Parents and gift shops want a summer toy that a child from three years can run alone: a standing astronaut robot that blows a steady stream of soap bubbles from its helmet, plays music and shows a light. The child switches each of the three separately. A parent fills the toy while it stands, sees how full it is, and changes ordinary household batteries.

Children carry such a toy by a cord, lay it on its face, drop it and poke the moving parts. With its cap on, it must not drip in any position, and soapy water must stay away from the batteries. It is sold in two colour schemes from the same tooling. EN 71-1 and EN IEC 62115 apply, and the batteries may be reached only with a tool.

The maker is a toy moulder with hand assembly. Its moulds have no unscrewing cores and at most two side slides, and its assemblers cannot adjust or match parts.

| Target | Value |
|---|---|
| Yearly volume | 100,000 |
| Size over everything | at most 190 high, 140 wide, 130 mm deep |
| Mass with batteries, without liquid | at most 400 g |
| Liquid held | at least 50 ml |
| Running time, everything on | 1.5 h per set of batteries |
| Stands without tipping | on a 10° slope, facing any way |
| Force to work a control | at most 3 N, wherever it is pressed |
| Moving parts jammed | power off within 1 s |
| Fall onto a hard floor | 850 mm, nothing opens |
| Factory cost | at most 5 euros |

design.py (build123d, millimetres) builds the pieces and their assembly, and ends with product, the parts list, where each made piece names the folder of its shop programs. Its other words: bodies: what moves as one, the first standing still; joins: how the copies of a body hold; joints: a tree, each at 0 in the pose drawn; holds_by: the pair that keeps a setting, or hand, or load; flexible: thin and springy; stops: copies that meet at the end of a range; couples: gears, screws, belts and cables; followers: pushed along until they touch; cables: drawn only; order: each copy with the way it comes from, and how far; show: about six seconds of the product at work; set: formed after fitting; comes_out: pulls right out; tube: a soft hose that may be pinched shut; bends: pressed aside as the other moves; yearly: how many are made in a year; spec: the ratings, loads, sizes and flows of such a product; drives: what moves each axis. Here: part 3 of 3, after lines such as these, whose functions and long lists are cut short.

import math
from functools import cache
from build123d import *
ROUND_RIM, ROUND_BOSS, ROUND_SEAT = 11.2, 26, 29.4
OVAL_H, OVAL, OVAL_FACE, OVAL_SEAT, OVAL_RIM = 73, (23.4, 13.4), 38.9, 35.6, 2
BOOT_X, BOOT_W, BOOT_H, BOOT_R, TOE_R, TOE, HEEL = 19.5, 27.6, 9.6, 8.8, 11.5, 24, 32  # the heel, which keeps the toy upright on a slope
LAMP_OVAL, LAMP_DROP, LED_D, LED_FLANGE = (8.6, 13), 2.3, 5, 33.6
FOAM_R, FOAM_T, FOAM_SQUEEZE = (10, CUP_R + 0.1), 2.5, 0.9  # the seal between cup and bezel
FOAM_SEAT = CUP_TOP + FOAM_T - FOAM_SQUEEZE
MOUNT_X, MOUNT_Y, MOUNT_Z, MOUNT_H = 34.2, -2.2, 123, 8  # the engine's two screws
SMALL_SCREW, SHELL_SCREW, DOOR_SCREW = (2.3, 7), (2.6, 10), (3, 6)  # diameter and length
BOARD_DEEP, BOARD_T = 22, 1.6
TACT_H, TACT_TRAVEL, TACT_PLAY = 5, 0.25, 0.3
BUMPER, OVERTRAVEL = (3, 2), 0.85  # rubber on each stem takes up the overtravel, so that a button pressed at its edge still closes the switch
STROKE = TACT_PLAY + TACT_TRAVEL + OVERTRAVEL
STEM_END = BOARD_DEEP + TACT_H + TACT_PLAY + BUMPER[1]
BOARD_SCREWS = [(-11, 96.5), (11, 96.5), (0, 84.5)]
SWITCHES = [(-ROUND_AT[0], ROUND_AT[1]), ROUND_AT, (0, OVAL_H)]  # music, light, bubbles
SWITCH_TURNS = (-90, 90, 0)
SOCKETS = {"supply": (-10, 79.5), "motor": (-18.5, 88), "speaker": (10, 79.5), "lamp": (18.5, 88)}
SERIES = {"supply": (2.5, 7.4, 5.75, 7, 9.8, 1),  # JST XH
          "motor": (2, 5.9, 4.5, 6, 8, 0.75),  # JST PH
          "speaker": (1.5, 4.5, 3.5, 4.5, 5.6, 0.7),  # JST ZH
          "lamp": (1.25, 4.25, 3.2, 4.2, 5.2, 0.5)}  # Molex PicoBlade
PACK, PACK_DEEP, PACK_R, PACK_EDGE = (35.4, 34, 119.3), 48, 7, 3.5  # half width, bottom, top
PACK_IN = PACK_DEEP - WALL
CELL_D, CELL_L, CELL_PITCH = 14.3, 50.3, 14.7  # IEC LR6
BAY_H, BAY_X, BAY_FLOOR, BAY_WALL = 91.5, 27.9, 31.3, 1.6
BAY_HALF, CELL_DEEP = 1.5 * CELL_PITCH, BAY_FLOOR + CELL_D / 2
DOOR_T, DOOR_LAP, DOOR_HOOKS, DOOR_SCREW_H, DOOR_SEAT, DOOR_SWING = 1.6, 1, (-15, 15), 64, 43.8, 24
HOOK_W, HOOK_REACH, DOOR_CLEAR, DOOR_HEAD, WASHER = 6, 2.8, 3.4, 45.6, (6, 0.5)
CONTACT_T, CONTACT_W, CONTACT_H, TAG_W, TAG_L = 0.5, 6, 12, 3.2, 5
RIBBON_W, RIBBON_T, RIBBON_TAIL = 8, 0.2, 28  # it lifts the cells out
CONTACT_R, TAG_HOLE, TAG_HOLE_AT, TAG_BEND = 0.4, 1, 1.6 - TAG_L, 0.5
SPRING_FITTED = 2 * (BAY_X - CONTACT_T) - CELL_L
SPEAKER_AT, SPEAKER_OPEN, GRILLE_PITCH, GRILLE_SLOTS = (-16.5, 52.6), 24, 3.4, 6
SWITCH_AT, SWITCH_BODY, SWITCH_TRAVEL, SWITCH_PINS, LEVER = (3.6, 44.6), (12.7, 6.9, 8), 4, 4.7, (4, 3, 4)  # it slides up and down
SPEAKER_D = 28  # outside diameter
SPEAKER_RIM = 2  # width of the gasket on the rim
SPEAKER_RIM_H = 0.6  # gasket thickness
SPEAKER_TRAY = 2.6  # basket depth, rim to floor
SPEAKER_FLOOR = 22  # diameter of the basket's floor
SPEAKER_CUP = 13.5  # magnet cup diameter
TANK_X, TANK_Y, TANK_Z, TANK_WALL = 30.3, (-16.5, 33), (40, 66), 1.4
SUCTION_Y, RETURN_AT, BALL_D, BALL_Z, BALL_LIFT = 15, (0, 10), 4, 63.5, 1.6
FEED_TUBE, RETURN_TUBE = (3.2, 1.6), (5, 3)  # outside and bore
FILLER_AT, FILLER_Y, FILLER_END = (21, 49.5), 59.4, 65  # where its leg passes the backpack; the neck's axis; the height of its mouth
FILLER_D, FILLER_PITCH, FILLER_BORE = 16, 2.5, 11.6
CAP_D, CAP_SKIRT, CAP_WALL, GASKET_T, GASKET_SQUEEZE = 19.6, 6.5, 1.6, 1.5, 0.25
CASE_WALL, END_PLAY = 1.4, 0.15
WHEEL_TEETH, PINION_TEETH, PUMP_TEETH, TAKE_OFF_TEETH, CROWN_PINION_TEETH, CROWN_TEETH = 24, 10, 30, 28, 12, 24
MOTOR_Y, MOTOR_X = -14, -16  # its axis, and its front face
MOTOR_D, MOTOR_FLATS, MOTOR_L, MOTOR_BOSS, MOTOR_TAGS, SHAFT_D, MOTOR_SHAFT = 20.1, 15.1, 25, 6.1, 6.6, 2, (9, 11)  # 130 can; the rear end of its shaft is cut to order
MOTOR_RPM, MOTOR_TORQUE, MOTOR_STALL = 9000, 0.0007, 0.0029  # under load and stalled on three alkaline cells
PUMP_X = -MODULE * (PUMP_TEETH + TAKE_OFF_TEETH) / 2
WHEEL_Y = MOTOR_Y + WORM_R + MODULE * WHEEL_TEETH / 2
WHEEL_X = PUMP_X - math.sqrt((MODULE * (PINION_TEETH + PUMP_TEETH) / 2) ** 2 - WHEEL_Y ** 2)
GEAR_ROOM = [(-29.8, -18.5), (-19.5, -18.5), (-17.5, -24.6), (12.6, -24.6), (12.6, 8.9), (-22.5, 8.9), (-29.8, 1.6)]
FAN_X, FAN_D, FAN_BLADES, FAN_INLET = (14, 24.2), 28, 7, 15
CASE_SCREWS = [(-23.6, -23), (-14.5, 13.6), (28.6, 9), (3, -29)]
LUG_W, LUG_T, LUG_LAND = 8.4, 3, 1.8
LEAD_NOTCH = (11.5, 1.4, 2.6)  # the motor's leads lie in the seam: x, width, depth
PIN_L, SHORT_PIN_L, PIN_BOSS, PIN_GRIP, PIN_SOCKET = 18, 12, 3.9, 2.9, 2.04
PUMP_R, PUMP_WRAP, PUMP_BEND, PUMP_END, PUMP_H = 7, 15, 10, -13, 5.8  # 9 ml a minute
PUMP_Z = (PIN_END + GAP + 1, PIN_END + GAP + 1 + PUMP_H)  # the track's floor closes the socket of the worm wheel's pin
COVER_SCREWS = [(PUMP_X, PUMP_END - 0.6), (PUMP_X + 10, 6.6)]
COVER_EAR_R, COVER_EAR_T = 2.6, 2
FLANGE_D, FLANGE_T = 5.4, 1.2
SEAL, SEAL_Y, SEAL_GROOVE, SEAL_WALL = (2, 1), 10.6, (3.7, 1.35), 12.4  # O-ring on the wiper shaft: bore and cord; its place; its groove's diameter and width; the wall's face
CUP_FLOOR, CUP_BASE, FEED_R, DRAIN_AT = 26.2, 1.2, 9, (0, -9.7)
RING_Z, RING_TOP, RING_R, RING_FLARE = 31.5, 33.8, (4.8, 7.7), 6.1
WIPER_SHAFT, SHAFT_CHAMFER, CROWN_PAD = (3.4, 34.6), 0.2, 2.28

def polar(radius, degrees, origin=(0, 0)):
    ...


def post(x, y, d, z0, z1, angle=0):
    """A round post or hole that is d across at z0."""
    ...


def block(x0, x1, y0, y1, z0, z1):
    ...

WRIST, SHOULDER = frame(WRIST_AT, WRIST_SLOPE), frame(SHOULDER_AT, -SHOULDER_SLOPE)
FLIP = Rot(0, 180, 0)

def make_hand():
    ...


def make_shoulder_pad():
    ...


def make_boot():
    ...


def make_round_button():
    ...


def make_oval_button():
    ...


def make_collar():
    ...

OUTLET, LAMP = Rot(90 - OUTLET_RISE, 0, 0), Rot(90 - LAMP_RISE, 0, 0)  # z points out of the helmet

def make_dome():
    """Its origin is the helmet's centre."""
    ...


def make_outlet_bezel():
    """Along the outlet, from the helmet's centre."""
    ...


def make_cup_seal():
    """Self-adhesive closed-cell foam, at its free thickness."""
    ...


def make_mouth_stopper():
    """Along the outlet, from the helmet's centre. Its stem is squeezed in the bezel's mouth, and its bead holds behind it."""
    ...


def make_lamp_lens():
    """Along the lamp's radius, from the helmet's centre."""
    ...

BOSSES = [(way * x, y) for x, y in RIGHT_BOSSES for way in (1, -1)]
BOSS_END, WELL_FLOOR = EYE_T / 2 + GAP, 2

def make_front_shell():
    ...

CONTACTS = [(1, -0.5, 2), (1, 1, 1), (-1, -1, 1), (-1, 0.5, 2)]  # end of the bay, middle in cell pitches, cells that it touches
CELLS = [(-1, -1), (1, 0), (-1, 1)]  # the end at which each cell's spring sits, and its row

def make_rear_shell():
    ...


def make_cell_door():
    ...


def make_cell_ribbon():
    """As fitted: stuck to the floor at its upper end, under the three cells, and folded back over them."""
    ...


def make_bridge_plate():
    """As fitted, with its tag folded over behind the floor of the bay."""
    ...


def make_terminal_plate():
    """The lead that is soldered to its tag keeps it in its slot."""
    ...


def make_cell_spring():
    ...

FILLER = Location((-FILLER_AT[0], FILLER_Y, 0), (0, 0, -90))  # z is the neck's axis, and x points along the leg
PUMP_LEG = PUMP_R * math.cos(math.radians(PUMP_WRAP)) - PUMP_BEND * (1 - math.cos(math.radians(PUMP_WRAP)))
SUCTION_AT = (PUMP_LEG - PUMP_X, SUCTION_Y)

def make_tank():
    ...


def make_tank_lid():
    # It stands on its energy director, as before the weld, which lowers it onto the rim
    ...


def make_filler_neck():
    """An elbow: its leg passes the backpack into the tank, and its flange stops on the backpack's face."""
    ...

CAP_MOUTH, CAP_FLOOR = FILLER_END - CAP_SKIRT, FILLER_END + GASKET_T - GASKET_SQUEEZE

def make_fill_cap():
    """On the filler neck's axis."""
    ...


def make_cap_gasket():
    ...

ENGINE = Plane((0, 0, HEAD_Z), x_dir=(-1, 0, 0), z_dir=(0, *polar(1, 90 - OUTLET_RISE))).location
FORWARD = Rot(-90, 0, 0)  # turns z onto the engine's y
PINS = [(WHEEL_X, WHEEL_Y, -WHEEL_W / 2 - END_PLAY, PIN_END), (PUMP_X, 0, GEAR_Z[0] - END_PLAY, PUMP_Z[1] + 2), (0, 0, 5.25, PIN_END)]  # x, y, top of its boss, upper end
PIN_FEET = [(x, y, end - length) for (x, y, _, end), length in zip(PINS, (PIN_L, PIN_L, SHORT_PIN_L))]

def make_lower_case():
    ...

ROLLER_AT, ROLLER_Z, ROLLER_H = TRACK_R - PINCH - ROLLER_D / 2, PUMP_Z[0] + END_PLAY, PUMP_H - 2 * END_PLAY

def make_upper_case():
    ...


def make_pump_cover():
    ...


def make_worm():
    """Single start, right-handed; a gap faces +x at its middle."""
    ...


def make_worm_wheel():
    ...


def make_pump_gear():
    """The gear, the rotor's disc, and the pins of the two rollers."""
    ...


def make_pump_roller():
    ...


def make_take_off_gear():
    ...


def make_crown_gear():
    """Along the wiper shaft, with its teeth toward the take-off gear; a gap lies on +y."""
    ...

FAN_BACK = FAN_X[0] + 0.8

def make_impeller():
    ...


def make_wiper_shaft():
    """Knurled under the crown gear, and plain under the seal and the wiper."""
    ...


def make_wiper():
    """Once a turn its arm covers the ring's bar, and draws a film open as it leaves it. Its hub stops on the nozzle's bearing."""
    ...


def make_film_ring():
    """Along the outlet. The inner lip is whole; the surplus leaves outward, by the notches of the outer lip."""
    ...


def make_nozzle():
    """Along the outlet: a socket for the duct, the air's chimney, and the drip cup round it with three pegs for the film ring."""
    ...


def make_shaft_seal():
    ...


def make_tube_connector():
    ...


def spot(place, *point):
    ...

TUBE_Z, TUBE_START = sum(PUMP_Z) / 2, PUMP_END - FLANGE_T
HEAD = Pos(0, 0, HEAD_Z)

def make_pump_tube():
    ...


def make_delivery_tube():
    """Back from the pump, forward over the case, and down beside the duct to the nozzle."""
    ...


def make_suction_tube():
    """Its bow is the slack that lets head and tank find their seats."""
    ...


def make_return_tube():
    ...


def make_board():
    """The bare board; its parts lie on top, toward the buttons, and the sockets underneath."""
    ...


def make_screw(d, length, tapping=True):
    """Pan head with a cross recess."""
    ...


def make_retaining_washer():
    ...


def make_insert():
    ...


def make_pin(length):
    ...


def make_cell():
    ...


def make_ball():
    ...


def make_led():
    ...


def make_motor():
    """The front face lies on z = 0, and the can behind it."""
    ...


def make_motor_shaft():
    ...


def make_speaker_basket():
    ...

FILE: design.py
def make_speaker_cone():
    a, g, c = SPEAKER_D / 2 - SPEAKER_RIM, -SPEAKER_RIM_H, SPEAKER_CUP * 0.36
    roll, low = 0.07 * SPEAKER_D, -SPEAKER_TRAY + 0.6
    with BuildPart() as cone:
        with BuildSketch(Plane.XZ):  # rim, roll, cone and dome: one curve drawn twice, 0.25 mm apart
            with BuildLine():
                for up in (0, 0.25):
                    Line((a - 0.02, g + up), (a - 0.8, g + up))
                    ThreePointArc((a - 0.8, g + up), (a - 0.8 - roll / 2, g + up + 0.1 * roll), (a - 0.8 - roll, g + up))
                    Line((a - 0.8 - roll, g + up), (c, low + up))
                    ThreePointArc((c, low + up), (c / 2, low + up + 0.19 * c), (0, low + up + 0.25 * c))
                Line((a - 0.02, g), (a - 0.02, g + 0.25))
                Line((0, low + 0.25 * c), (0, low + 0.25 * c + 0.25))
            make_face()
        revolve(axis=Axis.Z)
    return cone.part


def make_speaker_gasket():
    with BuildPart() as gasket:
        Cylinder(SPEAKER_D / 2, SPEAKER_RIM_H, align=(Align.CENTER, Align.CENTER, Align.MAX))
        Cylinder(SPEAKER_D / 2 - SPEAKER_RIM, SPEAKER_RIM_H, align=(Align.CENTER, Align.CENTER, Align.MAX), mode=Mode.SUBTRACT)
    return gasket.part


def make_speaker_terminals():
    wide = (SPEAKER_FLOOR - SPEAKER_CUP) / 2 - 0.6
    with BuildPart() as terminals:
        with Locations((0, -(SPEAKER_FLOOR + SPEAKER_CUP) / 4, -SPEAKER_TRAY - 0.5)):
            Box(SPEAKER_CUP * 0.38, wide, 0.6, align=(Align.CENTER, Align.CENTER, Align.MAX))
        with Locations((-SPEAKER_CUP * 0.1, -(SPEAKER_FLOOR + SPEAKER_CUP) / 4, -SPEAKER_TRAY - 1.1), (SPEAKER_CUP * 0.1, -(SPEAKER_FLOOR + SPEAKER_CUP) / 4, -SPEAKER_TRAY - 1.1)):
            Cylinder(min(wide, SPEAKER_CUP * 0.2) * 0.4, 0.2, align=(Align.CENTER, Align.CENTER, Align.MAX))  # solder
    return terminals.part


def make_bumper():
    with BuildPart() as bumper:
        Cone(BUMPER[0] / 2 - 0.25, BUMPER[0] / 2, BUMPER[1], align=(Align.CENTER, Align.CENTER, Align.MAX))
    return bumper.part


def make_tact_switch():
    with BuildPart() as body:
        add(block(-3, 3, -3, 3, 0, 3.5))
        with GridLocations(7.5, 4.5, 2, 2):
            add(block(-0.75, 0.75, -0.35, 0.35, 0, 0.3))
        add(post(0, 0, 3.7, 2.7 - TACT_TRAVEL, 3.5), mode=Mode.SUBTRACT)
    return body.part


def make_tact_plunger():
    with BuildPart() as plunger:
        add(post(0, 0, 3.5, 2.7, TACT_H))
        chamfer(plunger.faces().sort_by(Axis.Z)[-1].edges(), 0.15)
    return plunger.part


def make_slide_switch():
    long, wide, high = SWITCH_BODY
    with BuildPart() as body:
        add(block(-long / 2, long / 2, -wide / 2, wide / 2, 0, high))
        add(block(-(LEVER[0] + SWITCH_TRAVEL) / 2, (LEVER[0] + SWITCH_TRAVEL) / 2, -LEVER[1] / 2 - 0.1, LEVER[1] / 2 + 0.1, high - 1, high), mode=Mode.SUBTRACT)
        with GridLocations(SWITCH_PINS, 0, 3, 1):
            add(block(-0.6, 0.6, -0.2, 0.2, -3.2, 0))
    return body.part


def make_switch_lever():
    """At the upper end of its travel, switched on."""
    with BuildPart() as lever:
        with Locations((-SWITCH_TRAVEL / 2, 0, SWITCH_BODY[2] - 0.95)):
            Box(LEVER[0], LEVER[1], LEVER[2] + 0.95, align=(Align.CENTER, Align.CENTER, Align.MIN))
    return lever.part


def make_socket(name):
    pitch, long, wide, high, _, hole = SERIES[name]
    x, near, far, pin = long / 2, -0.6 * wide, 0.4 * wide, 0.33 * hole
    with BuildPart() as socket:
        add(block(-x, x, near, far, 0, high))
        add([block(0.5 - x, x - 0.5, near + 0.5, far - 0.5, 1.5, high), block(-0.6, 0.6, 0, far, 2.5, high)], mode=Mode.SUBTRACT)  # with its keyway
        with GridLocations(pitch, 0, 2, 1):
            add(block(-pin, pin, -pin, pin, -3.2, high - 1))
    return socket.part


def make_plug(name):
    pitch, long, wide, high, mated, hole = SERIES[name]
    x, near, far, pin = long / 2, -0.6 * wide, 0.4 * wide, 0.33 * hole
    with BuildPart() as plug:
        add([block(0.48 - x, x - 0.48, near + 0.48, far - 0.48, 1.5, high), block(-0.5, 0.5, 0, far, 2.6, high), block(-x, x, near, far, high, mated)])
        with GridLocations(pitch, 0, 2, 1):
            add(block(-pin, pin, -pin, pin, 1.5, high - 0.8), mode=Mode.SUBTRACT)
    return plug.part


# Where the pieces lie
FRONT, TURN = Plane.XZ.location, Rot(0, 0, 180)
REAR = TURN * FRONT
NOZZLE = HEAD * OUTLET
BOARD = FRONT * Pos(0, 0, BOARD_DEEP - BOARD_T)
MOTOR = ENGINE * Plane((MOTOR_X, MOTOR_Y, 0), x_dir=(0, 1, 0), z_dir=(-1, 0, 0)).location
LED = HEAD * LAMP * Pos(0, -LAMP_DROP, LED_FLANGE)
SPEAKER = REAR * Pos(*SPEAKER_AT, PACK_IN) * TURN
SWITCH = REAR * Pos(*SWITCH_AT, PACK_IN - SWITCH_BODY[2]) * Rot(0, 0, -90)
PLUGS = {name: BOARD * Pos(*at, 0) * FLIP for name, at in SOCKETS.items()}
LOOP_R, LOOP_Y, LOOP_WIDE, LOOP_QUARTERS = 8, 4, 7, 7  # 90 mm of slack in each lead from the rear shell


def at_bay_end(end, middle, inward=0, deep=BAY_FLOOR):
    """On one end wall of the cell bay, with z pointing along the cells."""
    return REAR * Plane((end * (BAY_X - inward), BAY_H + middle * CELL_PITCH, deep), x_dir=(0, -end, 0), z_dir=(-end, 0, 0)).location


X, Y, Z = (1, 0, 0), (0, 1, 0), (0, 0, 1)
UP_OUTLET, ABOVE_CASE, OUT_OF_LAMP = (spot(place, 0, 0, 1) - spot(place, 0, 0, 0) for place in (OUTLET, ENGINE, LAMP))
FORE, DOWN, LEFT = (0, -1, 0), (0, 0, -1), (-1, 0, 0)


def copies(name, count):
    return [f"{name}-{k + 1}" for k in range(count)]


def put(names, way=None, travel=30, **more):
    step = {"put": [names] if isinstance(names, str) else names, **more}
    return step if way is None else {**step, "from": list(way), "travel": travel}


def push(name):
    return [{"move": {f"{name} button": at}, "seconds": 0.2} for at in (STROKE, 0)]


def moulded(folder, material, finish):
    return {"folder": folder, "material": material, "finish": finish}


def wire(colour, *way, plug, pin, coiled=False):
    """A lead from a terminal to one pin of a plug. A coil of slack lets the rear shell be held aside while its leads are plugged in."""
    end = spot(PLUGS[plug], (pin - 1.5) * SERIES[plug][0], 0, SERIES[plug][4])
    aside = math.copysign(LOOP_WIDE / LOOP_QUARTERS, end.X)
    coil = [((end.X + aside * k, *polar(LOOP_R, 90 * (k - 1), (LOOP_Y, end.Z + LOOP_R))), (-aside / (LOOP_R * math.pi / 2), *polar(1, 90 * (k - 2)))) for k in range(LOOP_QUARTERS, -1, -1)]
    return lead(colour, *way, *coil * coiled, (end, FORE))


def lead(colour, *points):
    return {"d": 1, "finish": f"{colour} plastic", "through": [["body", list(at), list(Vector(heading).normalized())] for at, heading in points]}


WHITE, ORANGE, BLUE, BLACK, IVORY = "#f6f6f8 plastic", "#fa3c08 plastic", "#2a94e0 plastic", "#26262a plastic", "#f2efe4 plastic"
MOTOR_NAME = "small brushed DC motor 130, 3.7 V, 13000 rpm, double-ended knurled shaft"
TACT_NAME, SLIDE_NAME = "tactile switch 6 x 6 x 5, surface mount, 1.6 N", "slide switch SPDT, 12.7 x 6.9, 4 mm travel, lever 4"
FEED_NAME, SPEAKER_NAME = "silicone tube 1.6 x 3.2", "small loudspeaker 28 x 5, 8 ohm, 0.5 W"
BUTTONS = [("music", "Round button-1"), ("light", "Round button-2"), ("bubbles", "Oval button-1")]
CONNECTORS = [("Supply socket", "Supply plug", "JST XH", "B2B-XH-A", "XHP-2", 3), ("Socket", "Plug", "JST PH", "B2B-PH-K", "PHR-2", 2),
              ("Speaker socket", "Speaker plug", "JST ZH", "B2B-ZR", "ZHR-2", 1), ("Lamp socket", "Lamp plug", "Molex PicoBlade", "53047-0210", "51021-0200", 1)]  # the last number is amperes
SOCKET_COPIES, PLUG_COPIES = ([f"{row[k]}-1" for row in CONNECTORS] for k in (0, 1))
ROLLERS = {f"roller {k + 1}": ENGINE * Pos(PUMP_X, way * ROLLER_AT, ROLLER_Z) for k, way in enumerate((1, -1))}
BUMPERS, PLUNGERS = copies("Button bumper", 3), copies("Switch plunger", 3)
GEARING = WHEEL_TEETH * PUMP_TEETH / PINION_TEETH * TAKE_OFF_TEETH / PUMP_TEETH * CROWN_TEETH / CROWN_PINION_TEETH  # 134 from motor to wiper, 72 to the pump
TAG_END = BAY_FLOOR + TAG_HOLE_AT
PLUS_TAG, MINUS_TAG = (spot(at_bay_end(end, row, CONTACT_T / 2, TAG_END), 0, 0, 0) for end, row in ((1, 1), (-1, -1)))
SWITCH_IN, SWITCH_OUT = (spot(SWITCH, x, 0, -2.6) for x in (0, -SWITCH_PINS))

if __name__ == "__main__":
    hand, pad, boot, round_button = make_hand(), make_shoulder_pad(), make_boot(), make_round_button()
    bridge, terminal, spring, cell, pin, connector = make_bridge_plate(), make_terminal_plate(), make_cell_spring(), make_cell(), make_pin(PIN_L), make_tube_connector()
    bumper, tact, plunger, roller = make_bumper(), make_tact_switch(), make_tact_plunger(), make_pump_roller()
    shell_screw, small_screw = make_screw(*SHELL_SCREW), make_screw(*SMALL_SCREW)
    assembly = Compound(children=[
        REAR * make_rear_shell(),  # Rear shell-1
        FRONT * make_front_shell(),  # Front shell-1
        *[side * FRONT * WRIST * Rot(90, 0, 0) * hand for side in (Pos(), TURN)],  # Hand
        *[side * FRONT * SHOULDER * Rot(-90, 0, 0) * pad for side in (Pos(), TURN)],  # Shoulder pad
        *[Pos(way * BOOT_X, 0, 0) * boot for way in (1, -1)],  # Boot
        *[REAR * Pos(x, y, BOSS_END + WELL_FLOOR) * shell_screw for x, y in BOSSES],  # Shell screw
        Pos() * make_collar(),  # Collar-1
        HEAD * make_dome(),  # Dome-1
        NOZZLE * make_outlet_bezel(),  # Outlet bezel-1
        NOZZLE * Pos(0, 0, FOAM_SEAT - FOAM_T) * make_cup_seal(),  # Cup seal-1
        NOZZLE * make_mouth_stopper(),  # Mouth stopper-1
        HEAD * LAMP * make_lamp_lens(),  # Lamp lens-1
        LED * make_led(),  # LED-1
        *[FRONT * Pos(x, y, 0) * Rot(0, 0, 180 * (x < 0)) * round_button for x, y in SWITCHES[:2]],  # Round button
        FRONT * Pos(0, OVAL_H, 0) * make_oval_button(),  # Oval button-1
        *[FRONT * Pos(x, y, STEM_END) * bumper for x, y in SWITCHES],  # Button bumper
        BOARD * make_board(),  # Board-1
        *[BOARD * Pos(x, y, BOARD_T) * Rot(0, 0, turn) * tact for (x, y), turn in zip(SWITCHES, SWITCH_TURNS)],  # Tactile switch
        *[BOARD * Pos(x, y, BOARD_T) * plunger for x, y in SWITCHES],  # Switch plunger
        PLUGS["supply"] * make_socket("supply"),  # Supply socket-1
        PLUGS["supply"] * make_plug("supply"),  # Supply plug-1
        PLUGS["motor"] * make_socket("motor"),  # Socket-1
        PLUGS["motor"] * make_plug("motor"),  # Plug-1
        PLUGS["speaker"] * make_socket("speaker"),  # Speaker socket-1
        PLUGS["speaker"] * make_plug("speaker"),  # Speaker plug-1
        PLUGS["lamp"] * make_socket("lamp"),  # Lamp socket-1
        PLUGS["lamp"] * make_plug("lamp"),  # Lamp plug-1
        *[BOARD * Pos(x, y, 0) * FLIP * small_screw for x, y in BOARD_SCREWS],  # Board screw
        ENGINE * make_lower_case(),  # Lower case-1
        ENGINE * make_upper_case(),  # Upper case-1
        *[ENGINE * Pos(x, y, 2) * small_screw for x, y in CASE_SCREWS],  # Case screw
        *[Pos(way * MOUNT_X, MOUNT_Y, MOUNT_Z - LUG_T) * FLIP * shell_screw for way in (1, -1)],  # Mount screw
        MOTOR * make_motor(),  # Motor-1
        MOTOR * make_motor_shaft(),  # Motor shaft-1
        MOTOR * Pos(0, 0, MOTOR_X - WHEEL_X) * make_worm(),  # Worm-1
        MOTOR * Pos(0, 0, MOTOR_X - FAN_BACK) * FLIP * make_impeller(),  # Impeller-1
        *[ENGINE * Pos(*foot) * pin for foot in PIN_FEET[:2]],  # Gear pin
        ENGINE * Pos(*PIN_FEET[2]) * make_pin(SHORT_PIN_L),  # Short gear pin-1
        ENGINE * Pos(WHEEL_X, WHEEL_Y, 0) * make_worm_wheel(),  # Worm wheel-1
        ENGINE * Pos(PUMP_X, 0, 0) * make_pump_gear(),  # Pump gear-1

        *[place * roller for place in ROLLERS.values()],  # Pump roller
        ENGINE * make_take_off_gear(),  # Take-off gear-1
        NOZZLE * make_crown_gear(),  # Crown gear-1
        NOZZLE * Pos(0, 0, WIPER_SHAFT[0]) * make_wiper_shaft(),  # Wiper shaft-1
        NOZZLE * Pos(0, 0, SEAL_Y) * make_shaft_seal(),  # Shaft seal-1
        NOZZLE * make_wiper(),  # Wiper-1
        NOZZLE * make_nozzle(),  # Nozzle-1
        NOZZLE * make_film_ring(),  # Film ring-1
        ENGINE * Pos(PUMP_X, 0, TUBE_Z) * make_pump_tube(),  # Pump tube-1
        *[ENGINE * Pos(PUMP_X + way * PUMP_LEG, PUMP_END - FLANGE_T / 2, TUBE_Z) * FORWARD * connector for way in (-1, 1)],  # Tube connector
        ENGINE * make_pump_cover(),  # Pump cover-1
        *[ENGINE * Pos(x, y, PUMP_Z[1] + COVER_EAR_T) * small_screw for x, y in COVER_SCREWS],  # Cover screw
        ENGINE * make_delivery_tube(),  # Delivery tube-1
        Pos() * make_suction_tube(),  # Suction tube-1
        Pos() * make_return_tube(),  # Return tube-1
        Pos() * make_tank(),  # Tank-1
        Pos() * make_tank_lid(),  # Tank lid-1
        Pos(*RETURN_AT, BALL_Z) * make_ball(),  # Check ball-1
        FILLER * make_filler_neck(),  # Filler neck-1
        FILLER * make_fill_cap(),  # Fill cap-1
        FILLER * Pos(0, 0, CAP_FLOOR - GASKET_T) * make_cap_gasket(),  # Cap gasket-1
        SPEAKER * make_speaker_basket(),  # Speaker-1
        SPEAKER * make_speaker_cone(),  # Speaker cone-1
        SPEAKER * make_speaker_gasket(),  # Speaker gasket-1
        SPEAKER * make_speaker_terminals(),  # Speaker terminals-1
        SWITCH * make_slide_switch(),  # Main switch-1
        SWITCH * make_switch_lever(),  # Main switch lever-1
        *[at_bay_end(end, middle) * bridge for end, middle, cells in CONTACTS if cells == 2],  # Bridge plate
        *[at_bay_end(end, middle) * terminal for end, middle, cells in CONTACTS if cells == 1],  # Terminal plate
        *[at_bay_end(end, row, CONTACT_T, CELL_DEEP) * spring for end, row in CELLS],  # Cell spring
        *[at_bay_end(end, row, CONTACT_T + SPRING_FITTED, CELL_DEEP) * cell for end, row in CELLS],  # Cell
        REAR * make_cell_ribbon(),  # Cell ribbon-1
        REAR * make_cell_door(),  # Cell door-1
        REAR * Pos(0, DOOR_SCREW_H, DOOR_HEAD) * make_screw(*DOOR_SCREW, False),  # Door screw-1
        REAR * Pos(0, DOOR_SCREW_H, DOOR_SEAT) * make_retaining_washer(),  # Retaining washer-1
        REAR * Pos(0, DOOR_SCREW_H, DOOR_SEAT) * make_insert(),  # Door insert-1
    ])

product = {
    "name": "Bubble-blowing astronaut toy robot",
    "yearly": 100000,
    "pieces": {
        "Rear shell": moulded("rear_shell", "ABS", WHITE),
        "Front shell": moulded("front_shell", "ABS", WHITE),
        "Hand": moulded("hand", "ABS", ORANGE),
        "Shoulder pad": moulded("shoulder_pad", "ABS", ORANGE),
        "Boot": moulded("boot", "ABS", ORANGE),
        "Collar": moulded("collar", "ABS", ORANGE),
        "Dome": moulded("dome", "PC", "#0c0c10 plastic"),
        "Outlet bezel": moulded("outlet_bezel", "ABS", "#46464c plastic"),
        "Lamp lens": moulded("lamp_lens", "PC", "#1a20c0 plastic"),
        "Round button": moulded("round_button", "ABS", BLUE),
        "Oval button": moulded("oval_button", "ABS", ORANGE),
        "Cell door": moulded("cell_door", "ABS", WHITE),
        "Lower case": moulded("lower_case", "ABS", BLACK),
        "Upper case": moulded("upper_case", "ABS", BLACK),
        "Pump cover": moulded("pump_cover", "ABS", BLACK),
        "Impeller": moulded("impeller", "PP", "#1d9a62 plastic"),
        "Worm": moulded("worm", "PA6", IVORY),
        "Worm wheel": moulded("worm_wheel", "acetal (POM)", IVORY),
        "Pump gear": moulded("pump_gear", "acetal (POM)", IVORY),
        "Pump roller": moulded("pump_roller", "PA6", IVORY),
        "Take-off gear": moulded("take_off_gear", "PA6", IVORY),
        "Crown gear": moulded("crown_gear", "acetal (POM)", IVORY),
        "Wiper": moulded("wiper", "acetal (POM)", WHITE),
        "Nozzle": moulded("nozzle", "ABS", WHITE),
        "Film ring": moulded("film_ring", "ABS", WHITE),
        "Tube connector": moulded("tube_connector", "PP", IVORY),
        "Tank": moulded("tank", "ABS", IVORY),
        "Tank lid": moulded("tank_lid", "ABS", IVORY),
        "Filler neck": moulded("filler_neck", "ABS", "clear"),
        "Fill cap": moulded("fill_cap", "PP", ORANGE),
        "Cap gasket": {"folder": "cap_gasket", "material": "silicone", "finish": "white rubber"},
        "Cup seal": {"folder": "cup_seal", "material": "foam", "finish": "black rubber"},
        "Mouth stopper": {"folder": "mouth_stopper", "material": "silicone", "finish": "black rubber"},
        "Wiper shaft": {"folder": "wiper_shaft", "material": "stainless steel 304", "finish": "stainless steel"},
        "Bridge plate": {"folder": "bridge_plate", "material": "steel DC01", "finish": "nickel", "set": True},
        "Terminal plate": {"folder": "terminal_plate", "material": "steel DC01", "finish": "nickel"},
        "Cell spring": {"folder": "cell_spring", "material": "spring steel", "finish": "nickel"},
        "Board": {"folder": "board", "material": "FR4", "finish": "green"},
        "Motor": {"bought": MOTOR_NAME, "material": "steel", "finish": "zinc steel", "grams": 16.6},
        "Motor shaft": {"bought": MOTOR_NAME, "material": "steel", "finish": "steel", "grams": 1.2},
        "Tactile switch": {"bought": TACT_NAME, "material": "pa6", "finish": "black plastic", "grams": 0.25},
        "Switch plunger": {"bought": TACT_NAME, "material": "pom", "finish": "grey plastic", "grams": 0.03},
        "Main switch": {"bought": SLIDE_NAME, "material": "zinc steel", "finish": "zinc steel", "grams": 1.5},
        "Main switch lever": {"bought": SLIDE_NAME, "material": "pom", "finish": "black plastic", "grams": 0.3},
        "Speaker": {"bought": SPEAKER_NAME, "material": "zinc steel", "finish": "zinc steel", "grams": 5.2},
        "Speaker cone": {"bought": SPEAKER_NAME, "material": "paper or polyester film", "finish": "black", "grams": 0.16, "flexible": True},
        "Speaker gasket": {"bought": SPEAKER_NAME, "material": "grey board", "finish": "grey", "grams": 0.08},
        "Speaker terminals": {"bought": SPEAKER_NAME, "material": "epoxy board with solder pads", "finish": "green", "grams": 0.03},
        "LED": {"bought": "LED 5", "finish": "#7fd4ff plastic"},
        **{name: {"bought": f"{series} board socket {code}, 2 pins, {amperes} A", "material": "PA6", "finish": IVORY, "grams": 0.12} for name, _, series, code, _, amperes in CONNECTORS},
        **{name: {"bought": f"{series} plug {code}, 2 pins, {amperes} A", "material": "PA6", "finish": IVORY, "grams": 0.1} for _, name, series, _, code, amperes in CONNECTORS},
        "Shaft seal": {"bought": "ORING {}x{}".format(*SEAL), "material": "rubber NBR"},
        "Cell ribbon": {"bought": f"polyester ribbon {RIBBON_W} wide, 86 long", "material": "fabric", "finish": "red fabric", "grams": 0.1, "flexible": True},
        "Button bumper": {"bought": "FOOT {}x{}".format(*BUMPER)},
        "Cell": {"bought": "CELL AA", "grams": 23},
        "Pump tube": {"bought": FEED_NAME + ", 49 long", "material": "silicone", "finish": "clear", "tube": FEED_TUBE[0], "flexible": True},
        "Suction tube": {"bought": FEED_NAME + ", 63 long", "material": "silicone", "finish": "clear", "tube": FEED_TUBE[0], "flexible": True},
        "Delivery tube": {"bought": FEED_NAME + ", 91 long", "material": "silicone", "finish": "clear", "tube": FEED_TUBE[0], "flexible": True},
        "Return tube": {"bought": "silicone tube 3 x 5, 88 long", "material": "silicone", "finish": "clear", "tube": RETURN_TUBE[0], "flexible": True},
        "Check ball": {"bought": f"BALL {BALL_D}", "material": "stainless steel 316", "finish": "stainless steel"},
        **{name: {"bought": f"ISO2338 {SHAFT_D}x{length}", "material": "stainless steel 304", "finish": "stainless steel"} for name, length in (("Gear pin", PIN_L), ("Short gear pin", SHORT_PIN_L))},
        **{name: {"bought": "TAPPING {}x{}".format(*SHELL_SCREW)} for name in ("Shell screw", "Mount screw")},
        **{name: {"bought": "TAPPING {}x{}".format(*SMALL_SCREW)} for name in ("Board screw", "Case screw", "Cover screw")},
        "Door screw": {"bought": "ISO7045 M{}x{}".format(*DOOR_SCREW)},
        "Door insert": {"bought": "INSERT M3x4"},
        "Retaining washer": {"bought": "nylon retaining washer for M3, 6 x 0.5", "material": "PA6", "finish": IVORY, "grams": 0.01},
    },
    "bodies": {
        "body": ["Rear shell-1", "Front shell-1"],
        "motor": ["Motor shaft-1", "Worm-1", "Impeller-1"],
        "worm wheel": ["Worm wheel-1"],
        "pump": ["Pump gear-1"],
        **{name: [roller] for name, roller in zip(ROLLERS, copies("Pump roller", 2))},
        "take-off": ["Take-off gear-1"],
        "wiper": ["Wiper shaft-1", "Crown gear-1", "Wiper-1"],
        **{f"{name} button": [button, bumper] for (name, button), bumper in zip(BUTTONS, BUMPERS)},
        **{f"{name} plunger": [plunger] for (name, _), plunger in zip(BUTTONS, PLUNGERS)},
        "main switch": ["Main switch lever-1"],
        "check ball": ["Check ball-1"],
        "fill cap": ["Fill cap-1", "Cap gasket-1"],
    },
    "joins": [
        ["Dome-1", "Collar-1", "snap"], ["Outlet bezel-1", "Dome-1", "glue"], ["Lamp lens-1", "Dome-1", "glue"], ["LED-1", "Lamp lens-1", "glue"], ["Cup seal-1", "Outlet bezel-1", "glue"],
        *[[bumper, button, "glue"] for (_, button), bumper in zip(BUTTONS, BUMPERS)],
        ["Worm-1", "Motor shaft-1", "press"], ["Impeller-1", "Motor shaft-1", "press"], ["Crown gear-1", "Wiper shaft-1", "press"], ["Wiper-1", "Wiper shaft-1", "press"],
        # The tubes hold by being stretched over barbs and nipples
        ["Pump tube-1", "Tube connector-1", "press"], ["Pump tube-1", "Tube connector-2", "press"],
        ["Suction tube-1", "Tube connector-1", "press"], ["Suction tube-1", "Tank lid-1", "press"],
        ["Delivery tube-1", "Tube connector-2", "press"], ["Delivery tube-1", "Nozzle-1", "press"],
        ["Return tube-1", "Nozzle-1", "press"], ["Return tube-1", "Tank lid-1", "press"],
        ["Tank lid-1", "Tank-1", "weld"],  # ultrasonic
        ["Filler neck-1", "Tank-1", "glue"], ["Film ring-1", "Nozzle-1", "glue"],  # solvent cement
        ["Cap gasket-1", "Fill cap-1", "press"],  # it is pushed past the cap's lugs, which keep it in
        ["Mouth stopper-1", "Outlet bezel-1", "press"],  # pulled out by hand to play
        *[[name, "Board-1", "solder"] for name in copies("Tactile switch", 3) + SOCKET_COPIES],
        *[[a, b, "press"] for a, b in zip(PLUG_COPIES, SOCKET_COPIES)],  # the plugs' friction latches
        ["Speaker gasket-1", "Rear shell-1", "glue"], ["Main switch-1", "Rear shell-1", "glue"], ["Cell ribbon-1", "Rear shell-1", "glue"],
        ["Door insert-1", "Rear shell-1", "press"],  # its knurl is melted in
        ["Retaining washer-1", "Door screw-1", "press"],  # it grips in the screw's thread
        *[[name, "Rear shell-1", "stake"] for name in copies("Bridge plate", 2)],  # the tag is folded over
        ["Cell spring-1", "Terminal plate-2", "solder"], ["Cell spring-2", "Bridge plate-1", "solder"], ["Cell spring-3", "Bridge plate-2", "solder"],
    ],
    "joints": [
        {"name": "motor", "type": "hinge", "on": "body", "moves": "motor", "at": list(MOTOR.position), "axis": X},
        *[{"name": name, "type": "hinge", "on": "body", "moves": name, "at": list(spot(ENGINE, x, y, top + 2)), "axis": list(ABOVE_CASE)}
          for name, (x, y, top, _) in zip(("worm wheel", "pump", "take-off"), PINS)],
        *[{"name": name, "type": "hinge", "on": "pump", "moves": name, "at": list(spot(place, 0, 0, PUMP_H / 2)), "axis": list(ABOVE_CASE)} for name, place in ROLLERS.items()],
        {"name": "wiper", "type": "hinge", "on": "body", "moves": "wiper", "at": list(spot(NOZZLE, 0, 0, CUP_FLOOR + 1)), "axis": list(UP_OUTLET)},
        *[{"name": f"{name} button", "type": "slide", "on": "body", "moves": f"{name} button", "at": [x, -ROUND_SEAT, h], "axis": Y, "range": [0, STROKE]} for (name, _), (x, h) in zip(BUTTONS, SWITCHES)],
        *[{"name": f"{name} plunger", "type": "slide", "on": "body", "moves": f"{name} plunger", "at": [x, -BOARD_DEEP - TACT_H, h], "axis": Y, "range": [0, TACT_TRAVEL]} for (name, _), (x, h) in zip(BUTTONS, SWITCHES)],
        {"name": "main switch", "type": "slide", "on": "body", "moves": "main switch", "at": list(SWITCH.position), "axis": DOWN, "range": [0, SWITCH_TRAVEL]},
        {"name": "check ball", "type": "slide", "on": "body", "moves": "check ball", "at": [*RETURN_AT, BALL_Z], "axis": Z, "range": [0, BALL_LIFT], "holds_by": "load"},  # its own weight moves it
        {"name": "fill cap", "type": "screw", "on": "body", "moves": "fill cap", "at": list(spot(FILLER, 0, 0, FILLER_END)), "axis": Z, "pitch": FILLER_PITCH, "range": [0, 1080], "comes_out": True},
    ],
    "stops": [
        *[{"joint": f"{name} button", "at": at, "between": [button, other]} for name, button in BUTTONS for at, other in ((0, "Front shell-1"), (STROKE, "Board-1"))],
        {"joint": "check ball", "at": 0, "between": ["Check ball-1", "Tank-1"]}, {"joint": "check ball", "at": BALL_LIFT, "between": ["Check ball-1", "Tank lid-1"]},
    ],
    "followers": [{"joint": f"{name} plunger", "between": [plunger, bumper], "toward": -1} for (name, _), plunger, bumper in zip(BUTTONS, PLUNGERS, BUMPERS)],
    "couples": [
        {"follows": "worm wheel", "drive": "motor", "ratio": 1 / WHEEL_TEETH, "between": ["Worm wheel-1", "Worm-1"]},
        {"follows": "pump", "drive": "worm wheel", "ratio": -PINION_TEETH / PUMP_TEETH, "between": ["Pump gear-1", "Worm wheel-1"]},
        {"follows": "take-off", "drive": "pump", "ratio": -PUMP_TEETH / TAKE_OFF_TEETH, "between": ["Take-off gear-1", "Pump gear-1"]},
        {"follows": "wiper", "drive": "take-off", "ratio": -CROWN_PINION_TEETH / CROWN_TEETH, "between": ["Crown gear-1", "Take-off gear-1"]},
    ],
    "bends": [*[["Pump tube-1", name] for name in (*copies("Pump roller", 2), "Pump gear-1")],  # the rollers flatten the tube against its track; it is drawn round
              *map(list, zip(BUMPERS, PLUNGERS))],
    "drives": [{"joint": "motor", "by": ["Motor-1", "Motor shaft-1"], "rated": MOTOR_TORQUE, "peak": MOTOR_STALL, "speed": MOTOR_RPM * 6, "brake": False}],
    # One rail: three AA cells give 4.5 V, through the main switch (3 A), a polarity guard and a 1.1 A resettable fuse; 0.8 A with everything running, when the rail sags to 3.8 V.
    # Motor: transistor Q1 with flyback diode, up to 0.6 A running, on the motor plug. A stall draws 1 to 1.5 A: the controller reads the shunt R6
    # and switches off after half a second over 0.8 A; a 0.75 A resettable fuse backs it up.
    # Speaker: transistor Q2 through R5, 0.3 A peak, on the speaker plug.
    # LED: a pin of the controller through R3, 10 mA, on the lamp plug. The three tactile switches are inputs of the controller; the main switch stops everything.
    "cables": [
        lead("red", (PLUS_TAG, (-1, -0.6, -0.3)), ((-31.2, 31, 99), (0, 1, -1)), ((-31.2, 39, 84), DOWN), ((-31.2, 39, 68), DOWN), ((-24, 38.6, 62), X), ((-15, 38, 61.6), X), ((-9.5, 36.6, 52), DOWN), (SWITCH_IN, (1, 0, -0.5))),
        wire("red", (SWITCH_OUT, (-0.5, 0, 1)), ((-8, 35.4, 55), (-0.5, 0, 1)), ((-16, 35.6, 60), LEFT), ((-25, 35.6, 60.4), LEFT), ((-31.2, 35.6, 67), Z), ((-31.2, 30, 75), FORE), ((-26, 14, 74), (0.5, -1, 0)),
             ((-19, 0, 76), (0.3, -1, 0.7)), plug="supply", pin=1, coiled=True),
        wire("black", (MINUS_TAG, (-0.3, -1, 0)), ((14, 21, 73), LEFT), ((-6, 19, 72), (-1, -0.3, 0)), ((-15, 1, 75), (-0.2, -1, 0.6)), plug="supply", pin=2, coiled=True),
        *[wire(colour, (spot(ENGINE, LEAD_NOTCH[0], MOTOR_Y + way * MOTOR_TAGS, -1), -ABOVE_CASE * (way > 0) - UP_OUTLET), *[(spot(ENGINE, LEAD_NOTCH[0], MOTOR_Y, -4), -UP_OUTLET)] * (way > 0),
               (spot(ENGINE, LEAD_NOTCH[0], GEAR_ROOM[3][1] - 0.3, z), -UP_OUTLET), (spot(ENGINE, LEAD_NOTCH[0] - 0.5, GEAR_ROOM[3][1] - 4, z), -UP_OUTLET),
               ((-15, 21 - way, 95), (-0.7, 0, -1)), ((-24 + way, 8, 88), FORE), plug="motor", pin=pin)
          for pin, colour, way, z in ((1, "red", -1, -0.7), (2, "black", 1, -1.9))],
        *[wire("yellow", (spot(SPEAKER, -x, -8.9, -3.9), (0.5, -1, 0)), ((25, 36.5 + x, 61), X), ((31.2, 36.5 + x, 67), Z), ((31.2, 30, 75 + x), FORE), ((27 + x, 12, 73), (-0.3, -1, 0)), ((19 - x, 0, 76), (-0.3, -1, 0.7)),
               plug="speaker", pin=pin, coiled=True) for pin, x in ((1, 1.35), (2, -1.35))],
        *[wire(colour, (spot(LED, x, 0, -3.6), (0.3, 0.3, -1)), ((8 + x, -23, 128), (0.3, 0.3, -1)), ((14 + x, -13, 112), (0.3, 0.5, -1)), ((22 + x, -4, 94), (0.1, 0.1, -1)), plug="lamp", pin=pin)
          for pin, colour, x in ((1, "white", 1.27), (2, "blue", -1.27))],
    ],
    "order": [
        {"group": "motor", "steps": [put(["Motor-1", "Motor shaft-1"]), put("Worm-1", X, 12), put("Impeller-1", LEFT, 12)]},
        {"group": "wiper shaft", "steps": [put("Wiper shaft-1"), put("Crown gear-1", -UP_OUTLET, 10), put("Shaft seal-1", UP_OUTLET, 25)]},
        {"group": "pump tube", "steps": [put("Pump tube-1"), put(copies("Tube connector", 2), -UP_OUTLET, 8)]},
        {"group": "engine", "steps": [
            put("Lower case-1"), put([*copies("Gear pin", 2), "Short gear pin-1"], ABOVE_CASE), put("@motor", ABOVE_CASE, 40), put("@wiper shaft", ABOVE_CASE),
            put("Worm wheel-1", ABOVE_CASE), put("Take-off gear-1", ABOVE_CASE), put("Pump gear-1", ABOVE_CASE), put("Upper case-1", ABOVE_CASE), put(copies("Case screw", 4), ABOVE_CASE),
            put("@pump tube", ABOVE_CASE, 12),  # into the empty track
            put("Pump roller-2", ABOVE_CASE, 10), put("Pump roller-1", ABOVE_CASE, 10),  # each at the track's open side, with half a turn of the pump between them
            put("Pump cover-1", ABOVE_CASE, 10), put(copies("Cover screw", 2), ABOVE_CASE, 12),
            put("Nozzle-1", UP_OUTLET, 15), put("Film ring-1", UP_OUTLET, 10), put("Wiper-1", UP_OUTLET, 10),
            put("Delivery tube-1", in_place="threaded"),  # it is bent, and pushed on at each end
            put("Suction tube-1", -UP_OUTLET, 8), put("Return tube-1", in_place="threaded")]},
        {"group": "dome", "steps": [put("Dome-1"), put("Lamp lens-1", -OUT_OF_LAMP, 25), put("Outlet bezel-1", -UP_OUTLET, 70), put("Cup seal-1", -UP_OUTLET, 70), put("LED-1", -OUT_OF_LAMP, 20)]},
        {"group": "tank", "steps": [put("Tank lid-1"), put("Check ball-1", DOWN, 10), put("Tank-1", DOWN)]},  # upside down, so that the ball lies in its cage
        # Head and tank are piped together in the open, in a nest that holds them at their distance
        {"group": "works", "steps": [put("Collar-1"), put("@dome", Z, 15), put("@engine", path=[list(-6 * UP_OUTLET), [0, 0, -55]]), put(copies("Mount screw", 2), DOWN), put("@tank", DOWN, 12)]},
        {"group": "board", "steps": [put("Board-1"), put(copies("Tactile switch", 3) + PLUNGERS, FORE, 10), put(SOCKET_COPIES, Y, 10)]},
        *[{"group": f"contact {k + 1}", "steps": [put(name), put(f"Cell spring-{k + 1}", (end, 0, 0), 8)]} for k, (name, (end, _)) in enumerate(zip(("Terminal plate-2", "Bridge plate-1", "Bridge plate-2"), CELLS))],
        {"group": "back", "steps": [
            put("Rear shell-1"), put("Door insert-1", Y, 12), put("Terminal plate-1", Y), *[put(f"@contact {k + 1}", Y) for k in range(3)], put("Cell ribbon-1", Y, 20),
            put(["Speaker-1", "Speaker cone-1", "Speaker gasket-1", "Speaker terminals-1"], FORE, 55), put(["Main switch-1", "Main switch lever-1"], FORE, 55)]},
        {"group": "cap", "steps": [put("Fill cap-1"), put("Cap gasket-1", DOWN, 12)]},
        # The front shell lies on its face, and all goes in from above
        put("Front shell-1"), put([button for _, button in BUTTONS], Y, 45), put(BUMPERS, Y, 35), put("@board", Y, 35), put(copies("Board screw", 3), Y), put("@works", Y, 70),
        put(copies("Hand", 2) + copies("Shoulder pad", 2) + copies("Boot", 2), Y, 40), put(PLUG_COPIES, Y, 20), put("@back", Y, 60), put(copies("Shell screw", 6), Y, 50),
        put("Filler neck-1", Y, 15), put("@cap", Z, 9, lead=FILLER_PITCH, at=list(FILLER.position)), put("Mouth stopper-1", UP_OUTLET, 15),
        put(copies("Cell", 3), Y, 25), put("Retaining washer-1", Y, 10),  # screw and washer come fitted in the door
        put("Cell door-1", path=[[0, *polar(3, DOOR_SWING - 90)], [0, 15, 0]], turn={"at": [0, PACK_DEEP - 0.6, BAY_H + BAY_HALF + DOOR_LAP], "axis": X, "angle": DOOR_SWING}), put("Door screw-1", Y, 12),
    ],
    "show": [
        *push("light"), {"light": True, "seconds": 0.3}, *push("music"), *push("bubbles"),
        {"move": {"motor": 5 * 360 * GEARING}, "seconds": 4.5, "steady": True},
    ],
    "spec": {
        "size": [125, None, 170],
        "grams": 310,
        "volts": 4.5,
        "watts": 3,
        "run_hours": 1.5,
        "flows": [
            {"of": "air", "bar": 0.001, "in": list(spot(ENGINE, FAN_X[1] + CASE_WALL / 2, MOTOR_Y + 4, 0)), "out": list(spot(NOZZLE, 3.4, 0, RING_TOP - 0.5)), "bore": 1.5},
            {"of": "soapy water", "bar": 0.05, "in": [*SUCTION_AT, TANK_Z[0] + 3.5], "out": list(spot(NOZZLE, FEED_R, 0, RING_Z)), "bore": 0.8},
        ],
    },
}
